We keep getting asked for something to hold heavy 3U boxes (older servers, UPS units, lab power supplies) that come without rails of their own. I'd like us to make a set of fixed support rails for 19-inch racks, adjustable in depth, about 3,000 sets a year. The depth gets set once, at installation. After that the box is pushed in from the front and stays put. It mustn't catch on anything on the way in, and it mustn't be possible to push it out of the back. Installers also want somewhere at the rear to tie cables, without blocking the air.

The racks are EIA-310, with posts 450 mm apart. The post flanges are 2 mm steel, open behind, with M5 cage nuts. Our set bolts to the front of the front posts and the back of the rear ones. Customers' racks run from 500 to 950 mm over those faces, and we need to fit any depth in between, not just certain steps. The boxes are up to 17.5 inches (444.5 mm) wide and a full 3U panel high (132.55 mm), and must line up with the rack's units. Allow for a 97 kg box. The set itself should weigh no more than 4.5 kg, because somebody holds it up in the rack while the screws go in. It lives in dry indoor rooms and should be black.

I want the works cost under 30 dollars a set, packed fasteners aside. We're an ordinary sheet-metal firm: welding, laser, press brakes, stamping presses, a turret punch, wet paint and powder. Around us are the usual toolmakers, platers, extruders and fastener dealers.

---

## 2.75 mm a side, and 97 kg

The tightest limit is the width. A 444.5 mm box between posts 450 mm apart leaves (450 − 444.5) / 2 = 2.75 mm a side. One thin sheet fits there; a stack of sheets does not.

The load is 97 × 9.81 = 952 N, or 476 N a side. Each side is a beam between its posts. Bolting faces 500 to 950 apart mean 503 to 953 over two 1.5 mm ears. A stiff box may bear on a short length, so I take the whole load at mid-span, with the ears as pins: 476 × 0.953 / 4 = 113 N·m. Spread evenly, it would be half that.

## Which layout survives both ends of the depth range

| Question | Option | At the brief's limits | Result |
|---|---|---|---|
| What the box stands on | Full steel tray, 1.5 mm | 0.445 × 0.95 m × 1.5 × 7.85 = 5.0 kg before any sides | Over 4.5 kg |
| | Two ledges on upright webs | About 4.0 kg for the whole set | Chosen |
| How the depth changes | Ball-bearing slides | About 10 mm thick; 2.75 mm available | Do not fit, and nothing needs to slide in use |
| | Two rails a side | Rails that still close to 503 (483 and 499 mm long) overlap 29 mm at 953 | Room for one column of screws only |
| | Three rails a side | Two 400 mm end rails and a 440 mm middle rail overlap 143 mm at each joint at 953 | Chosen |
| How it locks | Round holes only | Fixed steps | Brief wants any depth |
| | Holes against long slots | Stepless | Chosen |
| Sheet | 2 mm | 4.0 × 2 / 1.5 = 5.3 kg | Too heavy |
| | 1.5 mm | 4.0 kg | Chosen |

## Three webs, but only one between the posts

From the inside out, each side is front rail, middle rail, rear rail. The front webs stand 445 apart inside and 448 outside, so they pass the posts. The rear webs are 454.8 over their outer faces and would not. Just ahead of its ear, each rear web is therefore joggled inward by 3.4 mm into the plane of the front web. That costs two more bends a rail.

The webs are 0.2 mm apart for two coats of powder. Each has an outward lip at the top, and the lips nest with 0.5 mm between them. The front ledge passes 0.5 mm over the rear one. Lips and ledges keep the rails in line while the depth is set. Closing ends at 462, where the middle rail stands between the front ear's bend and the raised end of the rear web.

## Keeping the box on the rack's grid

The front ledge's top is level with the foot of the ears, 0.4 mm above the unit boundary. A 132.55 mm box then ends 0.4 mm below the upper boundary. The front ears are 3U high with one slot in each unit. The rear ears are 2U high, with slots on the outer holes of each unit. All slots are on centres 465.1 apart.

A gusset runs back from the tall front ear and slopes down to the 88 mm web.

## Joints that clamp by friction

Each joint has eight M5 screws through rows 20 mm apart. I assume 4 kN a screw and a friction coefficient of 0.2, so 800 N a screw.

- One column of four: 800 × 2 × (10 + 30) = 64 N·m.
- Two columns 24 mm apart, two screws high and two low: 4 × 800 × √(12² + 30²) = 103 N·m.
- Two full columns, as chosen: 800 × 4 × (32.3 + 15.6) = 153 N·m.

The box stands on the front ledges, which reach back past the front screws. Those screws therefore see the rear ear's reaction times their distance from that ear. With the load at mid-span, that is 238 × 0.446 = 106 N·m at 503 and 238 × 0.485 = 115 N·m at 722. With the load at the rear end of the front ledges, it is 200 × 0.596 = 119 N·m at 953, 264 × 0.485 = 128 N·m at 722 and 334 × 0.453 = 151 N·m at 570, the tightest above 511 if the front screws sit in the two rearmost columns clear of the rear web. Four screws would not hold these by friction: the front rails would turn until the lips or ledges had closed their 0.5 mm of play and bore on each other as well. Eight do hold them, at 570 by under 2% on assumed friction. Below 511 that is true only while the load lies within 360 mm of the front; further back, the lips and ledges must help.

The two columns set the length of the middle rail. Its slots must reach furthest just below 511, before the next front holes come clear of the rear web: 511 − 51 − 45 = 415 mm between the outermost screws. A 395 mm rail reaches 378 mm, enough for one column only at 503; the 440 mm rail reaches 423 mm.

The heads must not catch the box. At the front joint, 9 mm countersunk heads sit 0.1 mm below the web's face. At the rear joint the head lands on the middle rail's 5.5 mm slot, where a countersink has no seat. A wafer head 11 mm across and 1.5 mm thick lies there instead, 0.2 mm behind the front web's face. It bears on 37 mm² of slot edge: 4,000 / 37 = 108 MPa.

At 953 the middle rail alone spans 153 mm between the end rails. Through its four slots the web alone, without its lip, has a second moment of area of about 54,500 mm⁴, so 113 N·m gives about 87 MPa. Local bending of the bands between slots comes on top and has to be worked out before release.

## Tying the sides together

Three channels under the ledges fix the width. They hang below because anything on top would foul the box. Each is held by a flush M4 screw at either end, driven from above into a clinch nut.

An angle behind the rear ears stops the box, joins the ears and takes cable ties. Rows of 25 mm holes let the air through.

## Making 3,000 sets

The cost aim speaks against stainless steel, which costs several times as much per kilogram and would still need a coat to be black. It also favours one middle rail that serves both sides.

| Piece | Per set | Material | Process | What it asks of the shape |
|---|---|---|---|---|
| Front rail, left and right | 1 + 1 | DC01, 1.5 mm | Turret punch, brake, black powder | Countersinks 1.1 mm deep, within three quarters of the sheet; reliefs where lip and ledge end |
| Rear rail, left and right | 1 + 1 | DC01, 1.5 mm | The same | Ledge cut free of the joggle |
| Middle rail | 2 | DC01, 1.5 mm | The same | Bridges between slots; symmetric end to end |
| Cable plate | 1 | DC01, 1.5 mm | The same | At least 2 mm between openings |
| Cross brace | 3 | DC01, 1.5 mm | Progressive die, powder with holes masked, clinch nuts pressed in | Nuts clear of the bends |
| Screws, nuts, clinch nuts | – | Steel, black | Bought | Standard threads; room for a socket under the lips |

Each end rail has 57 countersunk holes. A laser would leave them all for a second operation; the turret coins them in the same setting. Dies the size of a rail would not pay at this volume. The brace is different: 9,000 a year, small, and with 5 mm legs too short to rest across a brake die. All inside bend radii are 0.8 mm. On the brake that takes a 0.8 mm punch driven to the bottom of the die, because air bending leaves a wider radius.

## From flat pack to rack

1. Slide the middle rails along the outside of the front rails, then the rear rails outside those.
2. Put the joint screws in from inside and the serrated flange nuts on outside.
3. Hold the braces, their clinch nuts already pressed in at the works, under the ledges and screw them from above.
4. Bolt the cable plate behind the rear ears. At installation, rack screws take the place of its four screws.
5. Set the depth, then take the braces and cable plate off again: joined, the sides are 468 mm wide over the lips and do not pass between the posts. Bring each side in by itself, screw its ears to the posts, refit the braces and cable plate, fit the strips asked for below and tighten everything before loading.

Below 690 mm the second brace must move, because the rear ledge runs in where it hangs. Below about 600 the front ledges cover the rear brace's holes, so that brace goes on a hole further back.

## Check against the brief

The model that follows does not yet have the strips asked for here on the rear ledges; they must be worked out and added before its release.

- **Any depth from 500 to 950:** met. It locks with eight screws in every joint at every setting from 481 to 1,054 over the ears.
- **97 kg:** to be tested. By calculation the eight screws of a joint hold 153 N·m by friction against 151 at 570 mm, where four would hold 103; clamp force and friction on powder are assumptions. Below 511 mm over the ears, with the load more than 360 mm from the front, friction falls short and the lips and ledges must carry part of it, up to 169 − 153 = 16 N·m; whether they can is to be calculated first.
- **4.5 kg:** met as drawn, about 4.03 kg. The strips must stay within the 0.47 kg left.
- **Posts 450 apart:** met for the webs, to be tested at the ears' bends. The webs pass, 448 at both ends. With a 0.8 mm inside radius the root of each ear's bend ends at 224 + 0.8 = 224.8, clear of the post at 225 by 0.2 mm, which bend tolerance may use up; at 1.5 mm it would touch a sharp post edge about 0.1 mm before the ear lay flat.
- **Box 444.5 wide:** to be tested. The nominal 445 less 0.14 of powder leaves little for bend tolerance. Sharp lower edges also ride up the ledges' bends. At a radius of 1.5 mm that would be 0.7 mm; at the 0.8 mm chosen it is 0.8 − √(0.8² − 0.55²) = 0.2 mm for a centred box, within the 0.4 mm above it. One pushed against a web climbs up to 0.8 mm; whether its weight brings it back is to be tested.
- **Full 3U box on the rack's units:** if the centre of mass lies over the 400 mm front ledges, met for a box with rounded lower edges and to be tested, as above, for one with sharp ones. Missed for both if that centre lies further back, as the box then tips onto the lower rear ledges and its front rises about 2 mm. Each rear ledge needs a 2 mm strip on top, cut to fit behind the front ledge once the depth is set; how it is fastened has to be worked out.
- **Nothing to catch:** met for a box kept level and straight, missed at 953 for one that tilts; joint heads are recessed and ledge screws flush. At 953 its leading edge must cross a 175 mm gap between the ledges, and catches if it drops 2 mm on the way. The strips' front ends must slope down to the rear ledges, and past their edges where the front ledges end short of them; how far is to be tested.
- **Rear stop:** met in height, not shown in strength. The cable plate stands 43.65 mm above ledge level; what push it and its four screws withstand needs a calculation.
- **Cable ties and air:** met, with six tie slots and 28 large holes. Less its holes, the upright leg covers about a fifth of a full 3U box's back.
- **Black, dry rooms:** met. The sheet pieces have powder coat. The joint and brace screws and the nuts are zinc-plated, which alone would leave them bright, so they are bought with black passivation, for slightly more.
- **30 dollars:** not costed. Plain steel, the shared middle rail and the brace die serve it, but the set must be costed, strips included, before release.

Points that stay open:

- The braces hang up to 8.1 mm below the unit boundary, so a full-height unit does not fit directly underneath. The buyer has to be asked whether that space may be lost.
- The front ledges are 2 mm higher than the rear ones, so until the strips are fitted a stiff box bears mostly on the front pair.
- At long depths the flat middle rails are weak sideways. Their stiffness at 953 must be calculated, and their lip widened if it falls short.
- Nothing stops the rails pulling apart once the screws are out. The instructions must have the depth set with the rails lying on a bench or floor.

design.py (build123d, millimetres) builds the pieces and their assembly, and ends with product, the parts list, where each made piece names the folder of its shop programs. Its other words: bodies: what moves as one, the first standing still; joins: how the copies of a body hold; joints: a tree, each at 0 in the pose drawn; after: joints that move first; holds_by: the pair that keeps a setting, or hand, or load; stops: copies that meet at the end of a range; order: each copy with the way it comes from, and how far; show: about six seconds of the product at work; stands: false if it is held, hung or bolted down; mounted: what a wall, door or bench holds; comes_out: pulls right out; carries: the load of its use; yearly: how many are made in a year; spec: the ratings, loads, sizes and flows of such a product.

FILE: design.py
"""3U fixed rack rails, adjustable from 463 to 1054 deep. y runs from the front posts to the rear ones."""
from math import radians, tan
from build123d import *

# Sheet
T = 1.5
R = 0.8  # inside bend radius; keeps the ears' roots clear of the posts and a sharp-edged box low on the ledges
BEND = R + T
RELIEF = 2  # slit at the end of a bend
CORNER = 3
PLAY = 0.5  # between nested lips and ledges, for two bends' tolerance and two coats of powder
WEB_PLAY = 0.2  # between the bare webs, for two coats of powder

# Depth over the ears
DEPTH = 722
DEPTH_MAX = 1054

# Cross braces; they hang under the ledges, out of the equipment's way, and so reach below the ears
BRACE_LENGTH = 400
BRACE_WIDTH = 22
BRACE_HEIGHT = 5
CLINCH_HOLE = 5.4  # for a self-clinching nut M4 inside the channel
CLINCH_SHANK = 0.9
CLINCH_BODY = (7.9, 2)  # diameter, height

# The three rails of a side, from the inside out: front, middle, rear
FRONT_X = 445 / 2  # inner faces; a 17.5 inch chassis goes in, and the webs pass between posts 450 apart
MIDDLE_X = FRONT_X + T + WEB_PLAY
REAR_X = MIDDLE_X + T + WEB_PLAY
RAIL_LENGTH = 400
TAIL_LENGTH = 20  # raised end of the rear web
RAIL_HEIGHT = 88
REAR_FOOT = BRACE_HEIGHT  # underside of the ledge
FRONT_FOOT = REAR_FOOT + T + PLAY
FRONT_TOP = FRONT_FOOT + RAIL_HEIGHT
MIDDLE_TOP = FRONT_TOP - T - PLAY
REAR_TOP = MIDDLE_TOP - T - PLAY
LIP = 8
LEDGE_X = 180  # free edge of the ledges

# Ears, with the width, heights and hole pattern of EIA-310
U = 44.45
PANEL_WIDTH = 482.6
PANEL_GAP = 0.4  # from a panel's edge to the boundary of its units
RACK_HOLE_X = 465.1 / 2
EAR_BOTTOM = FRONT_FOOT + T  # level with the top of the front ledges, so that the equipment stands on the rack's grid
BOUNDARY = EAR_BOTTOM - PANEL_GAP  # lower boundary of the three units
PLATE_TOP, REAR_EAR_TOP, EAR_TOP = (BOUNDARY + units * U - PANEL_GAP for units in (1, 2, 3))
EAR_SLOT = (8, 6.5)  # at least two thicknesses clear of the bend
FRONT_SLOT_Z = [BOUNDARY + U / 2 + U * i for i in range(3)]
REAR_SLOT_Z = [BOUNDARY + z + U * i for i in range(2) for z in (6.35, 38.1)]

# Hole clusters: a large hole with four countersunk ones round it
CLUSTERS = 6
CLUSTER_PITCH = 60
CLUSTER_WIDTH = 24
ROW_PITCH = 20
ROW_Z = [FRONT_FOOT + 14 + ROW_PITCH * i for i in range(4)]
CLUSTER_Z = [z + ROW_PITCH / 2 for z in ROW_Z[::2]]
FRONT_CLUSTER_Y = [57 + CLUSTER_PITCH * i for i in range(CLUSTERS)]
REAR_CLUSTER_Y = [y - TAIL_LENGTH for y in FRONT_CLUSTER_Y]
LARGE_HOLE = 17
WEB_HOLE = 7
WEB_SINK = 9.2

# Countersunk holes in the ledges
LEDGE_HOLE_X = 189
LEDGE_HOLE_Y = [30 + 45 * i for i in range(9)]
LEDGE_HOLE = 5.3
LEDGE_SINK = 7.5

# Front rail
GUSSET_LEVEL = 50
GUSSET_ANGLE = 38
FRONT_LIP_START = 115
GUSSET_FOOT = EAR_TOP - (FRONT_LIP_START - GUSSET_LEVEL) * tan(radians(GUSSET_ANGLE))
FRONT_LEDGE_START = BEND + RELIEF  # behind the ear's bend
FRONT_RELIEFS = [(FRONT_LEDGE_START - RELIEF / 2, FRONT_FOOT + BEND), (FRONT_LIP_START - RELIEF / 2, FRONT_TOP - BEND)]

# Rear rail
REAR_Y = DEPTH - RAIL_LENGTH
NOSE = 22  # bare web ahead of lip and ledge
JOGGLE = REAR_X - FRONT_X
JOGGLE_ANGLE = 30
TAIL_Y = RAIL_LENGTH - TAIL_LENGTH  # the web rises to the ear's height here and stops the middle lip
JOGGLE_Y = TAIL_Y + T
FLANGE_END = TAIL_Y - RELIEF
LEDGE_NOTCH_X = 210  # the ledge runs on beside the joggle, inside this line
REAR_LEDGE_END = RAIL_LENGTH - RELIEF  # clear of the cable plate's bend
REAR_RELIEFS = [(y - RELIEF / 2, z) for y in (NOSE, TAIL_Y) for z in (REAR_FOOT + BEND, REAR_TOP - BEND)]

# Middle rail
MIDDLE_Y = 150
MIDDLE_LENGTH = 440  # room for two columns of screws at either end from 503 deep
MIDDLE_FOOT = REAR_FOOT + BEND + PLAY
SLOT = (137, 5.5)  # run out close to the rail's ends, to reach past both end rails at short depths
SLOT_PITCH = 146
SLOT_Y = [MIDDLE_LENGTH / 2 + SLOT_PITCH * i for i in (-1, 0, 1)]

# Cable plate
PLATE_LEG = 44  # the flat leg; the upright one ends with the first unit, clear of the rack screw above it
PLATE_FOOT = REAR_FOOT - T - PLAY  # the flat leg passes under the ledges
PLATE_FLAT_LENGTH = 438  # between the rear rails
CABLE_HOLE = 25
CABLE_PITCH = 29.5
CABLE_HOLE_X = [CABLE_PITCH * i for i in range(-7, 8)]
FLAT_HOLE_X = CABLE_HOLE_X[1:-1]  # the flat leg lacks the two end holes
CABLE_HOLE_AT = 21  # from the free edge, on both legs
TIE_SLOT = (30, 4)
TIE_SLOT_X = CABLE_HOLE_X[1::6]
TIE_SLOT_AT = 4.5

# Screws: thread, length, head diameter, head height. The M5 ones are drawn up to 4 kN; both heads stay behind the front web's face
CONNECTING_SCREW = (5, 12, 9, 1.3)  # front joint: a small countersunk head
SLOT_SCREW = (5, 10, 11, T)  # rear joint: a wafer head whose flat underside bridges the middle rail's slot
BRACE_SCREW = (4, 5, 7.5, 1.4)
PLATE_SCREW = (5, 12, 9.5, 2.75)  # ISO 7380; the rack screws take their place at installation
PLATE_SCREW_KEY = 3  # hexagon socket
M5_PITCH = 0.8
M4_PITCH = 0.7

# Flange nut M5, DIN 6923; without the teeth under its flange
NUT_FLATS = 8
NUT_HEIGHT = 5
NUT_FLANGE = 11.8
NUT_RIM = 1

UP, DOWN = ((Align.CENTER, Align.CENTER, end) for end in (Align.MIN, Align.MAX))
SIDES = (-1, 1)
BRACES = [(LEDGE_HOLE_Y[0], FRONT_FOOT), (LEDGE_HOLE_Y[6], FRONT_FOOT), (REAR_Y + LEDGE_HOLE_Y[4], REAR_FOOT)]  # y, top
SCREW_X = FRONT_X + (WEB_SINK - CONNECTING_SCREW[2]) / 2
FRONT_JOINT = [(side, FRONT_CLUSTER_Y[3] + column * CLUSTER_WIDTH / 2, z, MIDDLE_X + T)
               for side in SIDES for column in (-1, 1) for z in ROW_Z]  # side, y, z, nut's seat
REAR_JOINT = [(side, REAR_Y + REAR_CLUSTER_Y[1] + column * CLUSTER_WIDTH / 2, z, REAR_X + T)
              for side in SIDES for column in (-1, 1) for z in ROW_Z]
CONNECTIONS = FRONT_JOINT + REAR_JOINT
PLATE_BOLTS = [(side * RACK_HOLE_X, z) for side in SIDES for z in REAR_SLOT_Z[:2]]


def bent_sheet(plane, middle_line, length):
    """Sheet bent along a middle line."""
    with BuildPart() as sheet:
        with BuildSketch(plane):
            with BuildLine():
                FilletPolyline(*middle_line, radius=R + T / 2)
            trace(line_width=T)
        extrude(amount=length)
    return sheet.part


def lip(top, start, end, open_ends=2):
    """The outward lip of a web whose inner face is x = 0; the corners that a hand can meet are rounded."""
    line = [(T / 2, top - BEND - T), (T / 2, top - T / 2), (LIP, top - T / 2)]
    with BuildPart() as flange:
        add(bent_sheet(Plane.XZ.offset(-end), line, end - start))
        fillet(flange.edges().filter_by(Axis.Z).group_by(Axis.X)[-1].sort_by(Axis.Y)[:open_ends], CORNER)
    return flange.part


def ledge(web_x, foot, start, end):
    """The inward ledge of a web whose inner face is x = 0."""
    line = [(T / 2, foot + BEND + T), (T / 2, foot + T / 2), (LEDGE_X - web_x, foot + T / 2)]
    return bent_sheet(Plane.XZ.offset(-end), line, end - start)


def small_holes(cluster_y):
    return [(y + side * CLUSTER_WIDTH / 2, z) for y in cluster_y for side in SIDES for z in ROW_Z]


def pierce_rail(rail, web_x, foot, cluster_y, reliefs):
    """Clusters, ledge holes and bend reliefs (y, z of the bend's start) of an end rail."""
    with BuildPart() as pierced:
        add(rail)
        with BuildSketch(Plane.YZ):
            with Locations([(y, z) for y in cluster_y for z in CLUSTER_Z]):
                Circle(LARGE_HOLE / 2)
            with Locations(reliefs):
                SlotOverall(3 * T, RELIEF, rotation=90)
        extrude(amount=T, mode=Mode.SUBTRACT)
        with Locations([Location((0, y, z), (0, -90, 0)) for y, z in small_holes(cluster_y)]):
            CounterSinkHole(WEB_HOLE / 2, WEB_SINK / 2, T, counter_sink_angle=90)
        with Locations([(LEDGE_HOLE_X - web_x, y, foot + T) for y in LEDGE_HOLE_Y]):
            CounterSinkHole(LEDGE_HOLE / 2, LEDGE_SINK / 2, T, counter_sink_angle=90)
    return pierced.part


def make_front_rail_right():
    with BuildPart() as rail:
        with BuildSketch(Plane.YZ):  # web and gusset
            Polygon((BEND, FRONT_FOOT + BEND), (RAIL_LENGTH, FRONT_FOOT + BEND), (RAIL_LENGTH, FRONT_TOP - BEND),
                    (FRONT_LIP_START, FRONT_TOP - BEND), (FRONT_LIP_START, GUSSET_FOOT), (GUSSET_LEVEL, EAR_TOP),
                    (BEND, EAR_TOP), align=None)
        extrude(amount=T)
        add(lip(FRONT_TOP, FRONT_LIP_START, RAIL_LENGTH))
        add(ledge(FRONT_X, FRONT_FOOT, FRONT_LEDGE_START, RAIL_LENGTH))
        ear = [(T / 2, FRONT_LEDGE_START - RELIEF / 2), (T / 2, T / 2), (PANEL_WIDTH / 2 - FRONT_X, T / 2)]
        add(bent_sheet(Plane.XY.offset(EAR_BOTTOM), ear, EAR_TOP - EAR_BOTTOM))
        with BuildSketch(Plane.YZ):  # the slit between ear and ledge
            with Locations((BEND, 0)):
                Rectangle(RELIEF, FRONT_FOOT + BEND, align=Align.MIN)
        extrude(amount=T, mode=Mode.SUBTRACT)
        fillet(rail.edges().filter_by(Axis.Y).group_by(Axis.X)[-1], CORNER)
        fillet(rail.edges().filter_by(Axis.Z).group_by(Axis.X)[0], CORNER)
        with BuildSketch(Plane.XZ):
            with Locations([(RACK_HOLE_X - FRONT_X, z) for z in FRONT_SLOT_Z]):
                SlotOverall(*EAR_SLOT)
        extrude(amount=-T, mode=Mode.SUBTRACT)
    return pierce_rail(rail.part, FRONT_X, FRONT_FOOT, FRONT_CLUSTER_Y, FRONT_RELIEFS)


def make_front_rail_left():
    return mirror(make_front_rail_right(), Plane.YZ)


def make_rear_rail_right():
    with BuildPart() as rail:
        with BuildSketch(Plane.YZ) as web:
            with Locations((0, REAR_FOOT + BEND)):
                Rectangle(TAIL_Y, REAR_TOP - REAR_FOOT - 2 * BEND, align=Align.MIN)
            with Locations((0, REAR_FOOT)):  # the nose reaches down to the foot
                Rectangle(NOSE - RELIEF, BEND, align=Align.MIN)
            fillet(web.vertices().group_by(Axis.X)[0], CORNER)
        extrude(amount=T)
        add(lip(REAR_TOP, NOSE, FLANGE_END, open_ends=1))
        add(ledge(REAR_X, REAR_FOOT, NOSE, FLANGE_END))
        with BuildSketch(Plane.XY.offset(REAR_FOOT)):
            with Locations((LEDGE_X - REAR_X, FLANGE_END)):
                Rectangle(LEDGE_NOTCH_X - LEDGE_X, REAR_LEDGE_END - FLANGE_END, align=Align.MIN)
        extrude(amount=T)
        knee = JOGGLE_Y + (R + T / 2) * tan(radians(JOGGLE_ANGLE / 2))
        tail = [(T / 2, TAIL_Y), (T / 2, knee), (T / 2 - JOGGLE, knee + JOGGLE / tan(radians(JOGGLE_ANGLE))),
                (T / 2 - JOGGLE, RAIL_LENGTH - T / 2), (PANEL_WIDTH / 2 - REAR_X, RAIL_LENGTH - T / 2)]
        add(bent_sheet(Plane.XY.offset(EAR_BOTTOM), tail, REAR_EAR_TOP - EAR_BOTTOM))
        fillet(rail.edges().filter_by(Axis.Y).group_by(Axis.X)[-1], CORNER)
        fillet(rail.edges().filter_by(Axis.Z).group_by(Axis.X)[0], CORNER)
        with BuildSketch(Plane.XZ.offset(-RAIL_LENGTH)):
            with Locations([(RACK_HOLE_X - REAR_X, z) for z in REAR_SLOT_Z]):
                SlotOverall(*EAR_SLOT)
        extrude(amount=T, mode=Mode.SUBTRACT)
    return pierce_rail(rail.part, REAR_X, REAR_FOOT, REAR_CLUSTER_Y, REAR_RELIEFS)


def make_rear_rail_left():
    return mirror(make_rear_rail_right(), Plane.YZ)


def make_middle_rail():
    with BuildPart() as rail:
        with BuildSketch(Plane.YZ) as web:
            with Locations((0, MIDDLE_FOOT)):
                Rectangle(MIDDLE_LENGTH, MIDDLE_TOP - BEND - MIDDLE_FOOT, align=Align.MIN)
            fillet(web.vertices().group_by(Axis.Y)[0], CORNER)
            with Locations([(y, z) for y in SLOT_Y for z in ROW_Z]):
                SlotOverall(*SLOT, mode=Mode.SUBTRACT)
        extrude(amount=T)
        add(lip(MIDDLE_TOP, 0, MIDDLE_LENGTH))
    return rail.part


def make_cross_brace():
    """A channel, open downward; its top is z = 0."""
    side, top = (BRACE_WIDTH - T) / 2, -T / 2
    line = [(-side, -BRACE_HEIGHT), (-side, top), (side, top), (side, -BRACE_HEIGHT)]
    with BuildPart() as brace:
        add(bent_sheet(Plane.YZ.offset(-BRACE_LENGTH / 2), line, BRACE_LENGTH))
        with GridLocations(2 * LEDGE_HOLE_X, 0, 2, 1):
            Hole(CLINCH_HOLE / 2)
    return brace.part


def make_cable_plate():
    """An angle whose upright leg lies on the back of the rear ears, y = 0."""
    heel = [(T / 2, EAR_BOTTOM), (T / 2, PLATE_FOOT + T / 2), (T - PLATE_LEG, PLATE_FOOT + T / 2)]
    upright = Plane((0, 0, PLATE_TOP), (1, 0, 0), (0, 1, 0))
    flat = Plane((0, T - PLATE_LEG, PLATE_FOOT), (1, 0, 0), (0, 0, 1))
    with BuildPart() as plate:
        with BuildSketch(Plane.XZ) as face:
            with Locations((0, EAR_BOTTOM)):
                Rectangle(PANEL_WIDTH, PLATE_TOP - EAR_BOTTOM, align=(Align.CENTER, Align.MIN))
            fillet(face.vertices(), CORNER)
            with Locations(PLATE_BOLTS):
                SlotOverall(*EAR_SLOT, mode=Mode.SUBTRACT)
        extrude(amount=-T)
        add(bent_sheet(Plane.YZ.offset(-PLATE_FLAT_LENGTH / 2), heel, PLATE_FLAT_LENGTH))
        fillet(plate.edges().filter_by(Axis.Z).group_by(Axis.Y)[0], CORNER)
        for leg, holes in ((upright, CABLE_HOLE_X), (flat, FLAT_HOLE_X)):
            with BuildSketch(leg):
                with Locations([(x, CABLE_HOLE_AT) for x in holes]):
                    Circle(CABLE_HOLE / 2)
                with Locations([(x, TIE_SLOT_AT) for x in TIE_SLOT_X]):
                    Rectangle(*TIE_SLOT)
            extrude(amount=T, mode=Mode.SUBTRACT)
    return plate.part


def cross_recess(thread):
    """Its mouth is z = 0."""
    with BuildPart() as recess:
        for turn in (0, 90):
            Box(thread, thread / 5, thread, rotation=(0, 0, turn))
        Cone(thread / 8, thread / 2, thread / 2, align=DOWN, mode=Mode.INTERSECT)
    return recess.part


def flat_head_screw(thread, length, head, height):
    """90 degree head, undercut for thin sheet; its top is z = 0."""
    with BuildPart() as screw:
        Cylinder(thread / 2, length, align=DOWN)
        chamfer(screw.edges().sort_by(Axis.Z)[0], thread / 10)
        Cone(head / 2 - height, head / 2, height, align=DOWN)
        add(cross_recess(thread), mode=Mode.SUBTRACT)
    return screw.part


def make_connecting_screw():
    return flat_head_screw(*CONNECTING_SCREW)


def make_brace_screw():
    return flat_head_screw(*BRACE_SCREW)


def make_slot_screw():
    thread, length, head, height = SLOT_SCREW
    with BuildPart() as screw:
        Cylinder(head / 2, height, align=UP)
        fillet(screw.edges().sort_by(Axis.Z)[-1], 0.7 * height)
        Cylinder(thread / 2, length, align=DOWN)
        chamfer(screw.edges().sort_by(Axis.Z)[0], thread / 10)
        with Locations((0, 0, height)):
            add(cross_recess(thread), mode=Mode.SUBTRACT)
    return screw.part


def make_plate_screw():
    thread, length, head, height = PLATE_SCREW
    with BuildPart() as screw:
        Cylinder(head / 2, height, align=UP)
        fillet(screw.edges().sort_by(Axis.Z)[-1], 0.85 * height)
        Cylinder(thread / 2, length, align=DOWN)
        chamfer(screw.edges().sort_by(Axis.Z)[0], thread / 10)
        with BuildSketch(Plane.XY.offset(height)):
            RegularPolygon(PLATE_SCREW_KEY / 2, 6, major_radius=False)
        extrude(amount=-0.75 * height, mode=Mode.SUBTRACT)
    return screw.part


def make_flange_nut():
    with BuildPart() as nut:
        with BuildSketch():
            RegularPolygon(NUT_FLATS / 2, 6, major_radius=False)
        extrude(amount=NUT_HEIGHT)
        Cone(NUT_FLATS / 2 + NUT_HEIGHT, NUT_FLATS / 2 - 0.1, NUT_HEIGHT, align=UP, mode=Mode.INTERSECT)
        Cylinder(NUT_FLANGE / 2, NUT_RIM, align=UP)
        with Locations((0, 0, NUT_RIM)):
            Cone(NUT_FLANGE / 2, NUT_FLATS / 2 - 0.1, NUT_RIM, align=UP)
        Hole(CONNECTING_SCREW[0] / 2)
    return nut.part


def make_clinch_nut():
    with BuildPart() as nut:
        Cylinder(CLINCH_BODY[0] / 2, CLINCH_BODY[1], align=UP)
        Cylinder(CLINCH_HOLE / 2, CLINCH_SHANK, align=DOWN)
        Hole(BRACE_SCREW[0] / 2)
    return nut.part


if __name__ == "__main__":
    middle_rail, brace, nut, clinch_nut = make_middle_rail(), make_cross_brace(), make_flange_nut(), make_clinch_nut()
    connecting_screw, slot_screw = make_connecting_screw(), make_slot_screw()
    brace_screw, plate_screw = make_brace_screw(), make_plate_screw()
    assembly = Compound(children=[
        Location((-FRONT_X, 0, 0)) * make_front_rail_left(),  # Front rail left-1
        Location((FRONT_X, 0, 0)) * make_front_rail_right(),  # Front rail right-1
        Location((-MIDDLE_X, MIDDLE_Y + MIDDLE_LENGTH, 0), (0, 0, 180)) * middle_rail,  # Middle rail-1
        Location((MIDDLE_X, MIDDLE_Y, 0)) * middle_rail,  # Middle rail-2
        Location((-REAR_X, REAR_Y, 0)) * make_rear_rail_left(),  # Rear rail left-1
        Location((REAR_X, REAR_Y, 0)) * make_rear_rail_right(),  # Rear rail right-1
        Location((0, DEPTH, 0)) * make_cable_plate(),  # Cable plate-1
        *[Location((0, y, z)) * brace for y, z in BRACES],  # Cross brace
        *[Location((side * LEDGE_HOLE_X, y, z - T), (180, 0, 0)) * clinch_nut for y, z in BRACES for side in SIDES],  # Clinch nut
        *[Location((side * LEDGE_HOLE_X, y, z + T)) * brace_screw for y, z in BRACES for side in SIDES],  # Brace screw
        *[Location((side * SCREW_X, y, z), (0, -90 * side, 0)) * connecting_screw for side, y, z, _ in FRONT_JOINT],  # Connecting screw
        *[Location((side * MIDDLE_X, y, z), (0, -90 * side, 0)) * slot_screw for side, y, z, _ in REAR_JOINT],  # Slot screw
        *[Location((side * seat, y, z), (0, 90 * side, 0)) * nut for side, y, z, seat in CONNECTIONS],  # Connecting nut
        *[Location((x, DEPTH - T, z), (90, 0, 0)) * plate_screw for x, z in PLATE_BOLTS],  # Plate screw
        *[Location((x, DEPTH + T, z), (-90, 0, 0)) * nut for x, z in PLATE_BOLTS],  # Plate nut
    ])


def copies(name, numbers):
    return [f"{name}-{i}" for i in numbers]


def thread(male, d, pitch, start, end):
    return [{"male": male, "d": d, "pitch": pitch, "from": [0, 0, start], "to": [0, 0, end]}]


STEEL = {"material": "steel DC01", "finish": "black paint"}  # black powder coat

NUT = {"bought": "serrated flange nut M5, class 8, zinc plated, black passivated, DIN 6923", "material": "steel, class 8", "finish": "blackened steel",
       "grams": 2.1, "threads": thread(False, 5, M5_PITCH, 0, NUT_HEIGHT)}
NUMBERED = list(enumerate(CONNECTIONS, 1))
SCREWS = [copy for name in ("Connecting screw", "Slot screw") for copy in copies(name, range(1, len(FRONT_JOINT) + 1))]
HAND = {-1: "left", 1: "right"}
BRACE_NUTS = {i: copies("Clinch nut", (2 * i - 1, 2 * i)) for i in (1, 2, 3)}
END_RAILS = [f"{end} rail {hand}-1" for end in ("Front", "Rear") for hand in HAND.values()]

# To set the depth the nuts come off and the screws come out; under 690 the second brace moves to other holes too.
SCREWS_OUT = {f"screw {i}": 14 for i, _ in NUMBERED}
NUTS_OFF = {f"nut {i}": 360 * 24 for i, _ in NUMBERED}
BRACE_SCREWS_OUT = {f"brace screw {i}": 360 * 25 for i in (3, 4)}
BRACE_OFF = 10
UNLOCKED = {**NUTS_OFF, **SCREWS_OUT, **BRACE_SCREWS_OUT, "brace": BRACE_OFF}

# Each slide has its own whole range; with both pushed in to their ends the set is 462 deep
MIDDLE_OPEN = (FRONT_CLUSTER_Y[-1] + DEPTH_MAX - RAIL_LENGTH + REAR_CLUSTER_Y[0] - MIDDLE_LENGTH) / 2  # centred on the end clusters
MIDDLE_RANGE = [BEND - MIDDLE_Y, MIDDLE_OPEN - MIDDLE_Y]
REAR_RANGE = [MIDDLE_Y + MIDDLE_LENGTH - REAR_Y - TAIL_Y, DEPTH_MAX - DEPTH - MIDDLE_RANGE[1]]

MIDDLE_STEP = 2 * CLUSTER_PITCH  # brings the front screws to the last holes
REAR_STEP = CLUSTER_PITCH  # and the rear screws to the first

product = {
    "name": "3U adjustable-depth fixed rack rails",
    "yearly": 3000,
    "pieces": {
        "Front rail left": {"folder": "front_rail_left", **STEEL},
        "Front rail right": {"folder": "front_rail_right", **STEEL},
        "Middle rail": {"folder": "middle_rail", **STEEL},
        "Rear rail left": {"folder": "rear_rail_left", **STEEL},
        "Rear rail right": {"folder": "rear_rail_right", **STEEL},
        "Cable plate": {"folder": "cable_plate", **STEEL},
        "Cross brace": {"folder": "cross_brace", **STEEL},
        "Clinch nut": {"bought": "CLINCH M4", "finish": "blackened steel"},
        "Brace screw": {"bought": "undercut countersunk screw M4x5, cross recess, black passivated", "material": "steel", "finish": "blackened steel",
                        "grams": 0.6, "threads": thread(True, 4, M4_PITCH, -BRACE_SCREW[3], -BRACE_SCREW[1])},
        "Connecting screw": {"bought": "undercut countersunk screw M5x12, head 9, cross recess, black passivated", "material": "steel", "finish": "blackened steel",
                             "grams": 1.9, "threads": thread(True, 5, M5_PITCH, -CONNECTING_SCREW[3], -CONNECTING_SCREW[1])},
        "Slot screw": {"bought": "wafer head screw M5x10, head 11, cross recess, black passivated", "material": "steel", "finish": "blackened steel",
                       "grams": 2.3, "threads": thread(True, 5, M5_PITCH, 0, -SLOT_SCREW[1])},
        "Connecting nut": NUT,
        "Plate screw": {"bought": "ISO7380 M5x12", "finish": "blackened steel"},
        "Plate nut": NUT,
    },
    "bodies": {  # the other two braces and the cable plate unscrew as well
        "front": ["Front rail left-1", "Front rail right-1"],
        "middle left": ["Middle rail-1"],
        "middle right": ["Middle rail-2"],
        "rear": ["Rear rail left-1", "Rear rail right-1", "Cable plate-1", "Cross brace-3", *copies("Clinch nut", (5, 6)),
                 *copies("Brace screw", (5, 6)), *copies("Plate screw", range(1, 5)), *copies("Plate nut", range(1, 5))],
        "brace": ["Cross brace-2", *copies("Clinch nut", (3, 4))],
        **{f"brace screw {i}": [f"Brace screw-{i}"] for i in (3, 4)},
        **{f"screw {i}": [screw] for i, screw in enumerate(SCREWS, 1)},
        **{f"nut {i}": [f"Connecting nut-{i}"] for i, _ in NUMBERED},
    },
    "joins": [[nut, f"Cross brace-{i}", "press"] for i, nuts in BRACE_NUTS.items() for nut in nuts],
    "joints": [
        {"name": "middle left", "type": "slide", "on": "front", "moves": "middle left", "at": [-MIDDLE_X, MIDDLE_Y, MIDDLE_TOP],
         "axis": [0, 1, 0], "range": MIDDLE_RANGE, "after": {**UNLOCKED, "middle right": CLUSTER_PITCH}, "comes_out": True,
         "holds_by": ["Middle rail-1", "Front rail left-1"]},
        {"name": "middle right", "type": "slide", "on": "front", "moves": "middle right", "at": [MIDDLE_X, MIDDLE_Y, MIDDLE_TOP],
         "axis": [0, 1, 0], "range": MIDDLE_RANGE, "after": {**UNLOCKED, "rear": CLUSTER_PITCH}, "comes_out": True,
         "holds_by": ["Middle rail-2", "Front rail right-1"]},
        {"name": "rear", "type": "slide", "on": "middle right", "moves": "rear", "at": [REAR_X, REAR_Y, REAR_TOP],
         "axis": [0, 1, 0], "range": REAR_RANGE, "after": UNLOCKED, "comes_out": True,
         "holds_by": ["Rear rail right-1", "Middle rail-2"]},
        {"name": "brace", "type": "slide", "on": "front", "moves": "brace", "at": [0, *BRACES[1]], "axis": [0, 0, -1],
         "range": [0, BRACE_OFF], "after": BRACE_SCREWS_OUT, "comes_out": True, "holds_by": ["Brace screw-3", "Front rail left-1"]},
        *[{"name": name, "type": "screw", "on": "brace", "moves": name, "at": [side * LEDGE_HOLE_X, *BRACES[1]], "axis": [0, 0, 1],
           "pitch": M4_PITCH, "range": [0, turn], "comes_out": True} for (name, turn), side in zip(BRACE_SCREWS_OUT.items(), SIDES)],
        *[{"name": f"screw {i}", "type": "slide", "on": f"middle {HAND[side]}", "moves": f"screw {i}",
           "at": [side * FRONT_X, y, z], "axis": [-side, 0, 0], "range": [0, SCREWS_OUT[f"screw {i}"]],
           "after": {f"nut {i}": NUTS_OFF[f"nut {i}"]}, "comes_out": True} for i, (side, y, z, _) in NUMBERED],
        *[{"name": f"nut {i}", "type": "screw", "on": f"screw {i}", "moves": f"nut {i}", "at": [side * seat, y, z], "axis": [side, 0, 0],
           "pitch": M5_PITCH, "range": [0, NUTS_OFF[f"nut {i}"]], "comes_out": True} for i, (side, y, z, seat) in NUMBERED],
    ],
    "stops": [{"joint": "rear", "at": REAR_RANGE[0], "between": ["Rear rail right-1", "Middle rail-2"]}],
    "order": [
        {"put": ["Front rail left-1", "Front rail right-1"]},
        {"put": copies("Middle rail", (1, 2)), "from": [0, 1, 0], "travel": RAIL_LENGTH},
        {"put": ["Rear rail left-1", "Rear rail right-1"], "from": [0, 1, 0], "travel": RAIL_LENGTH},
        *[{"put": [screw for screw, at in zip(SCREWS, CONNECTIONS) if at[0] == side], "from": [-side, 0, 0], "travel": 20} for side in SIDES],
        *[{"put": [f"Connecting nut-{i}" for i, at in NUMBERED if at[0] == side], "from": [side, 0, 0], "travel": 20} for side in SIDES],
        *[{"group": f"brace {i}", "steps": [{"put": [f"Cross brace-{i}"]}, {"put": nuts, "from": [0, 0, -1], "travel": 10}]}
          for i, nuts in BRACE_NUTS.items()],
        *[{"put": [f"@brace {i}"], "from": [0, 0, -1], "travel": 20} for i in BRACE_NUTS],
        {"put": copies("Brace screw", range(1, 7)), "from": [0, 0, 1], "travel": 20},
        {"put": ["Cable plate-1"], "from": [0, 1, 0], "travel": 60},
        {"put": copies("Plate screw", range(1, 5)), "from": [0, -1, 0], "travel": 20},
        {"put": copies("Plate nut", range(1, 5)), "from": [0, 1, 0], "travel": 20},
    ],
    "show": [
        {"move": NUTS_OFF, "seconds": 1},
        {"move": SCREWS_OUT, "seconds": 0.5},
        {"move": {"middle left": MIDDLE_STEP, "middle right": MIDDLE_STEP, "rear": REAR_STEP}, "seconds": 2.5},
        {"move": dict.fromkeys(SCREWS_OUT, 0), "seconds": 0.5},
        {"move": dict.fromkeys(NUTS_OFF, 0), "seconds": 1.5},
    ],
    "carries": [{"on": END_RAILS, "newtons": 955}],  # on the ledges
    "stands": False,
    "mounted": [*END_RAILS, "Cable plate-1"],  # the posts hold only their ears and the plate's ends
    "spec": {"size": [PANEL_WIDTH, None, EAR_TOP], "grams": 4000, "rated_kg": 97,
             "mates": [["Front rail left-1", "rack 19 rail"], ["Rear rail left-1", "rack 19 rail"]]},
}
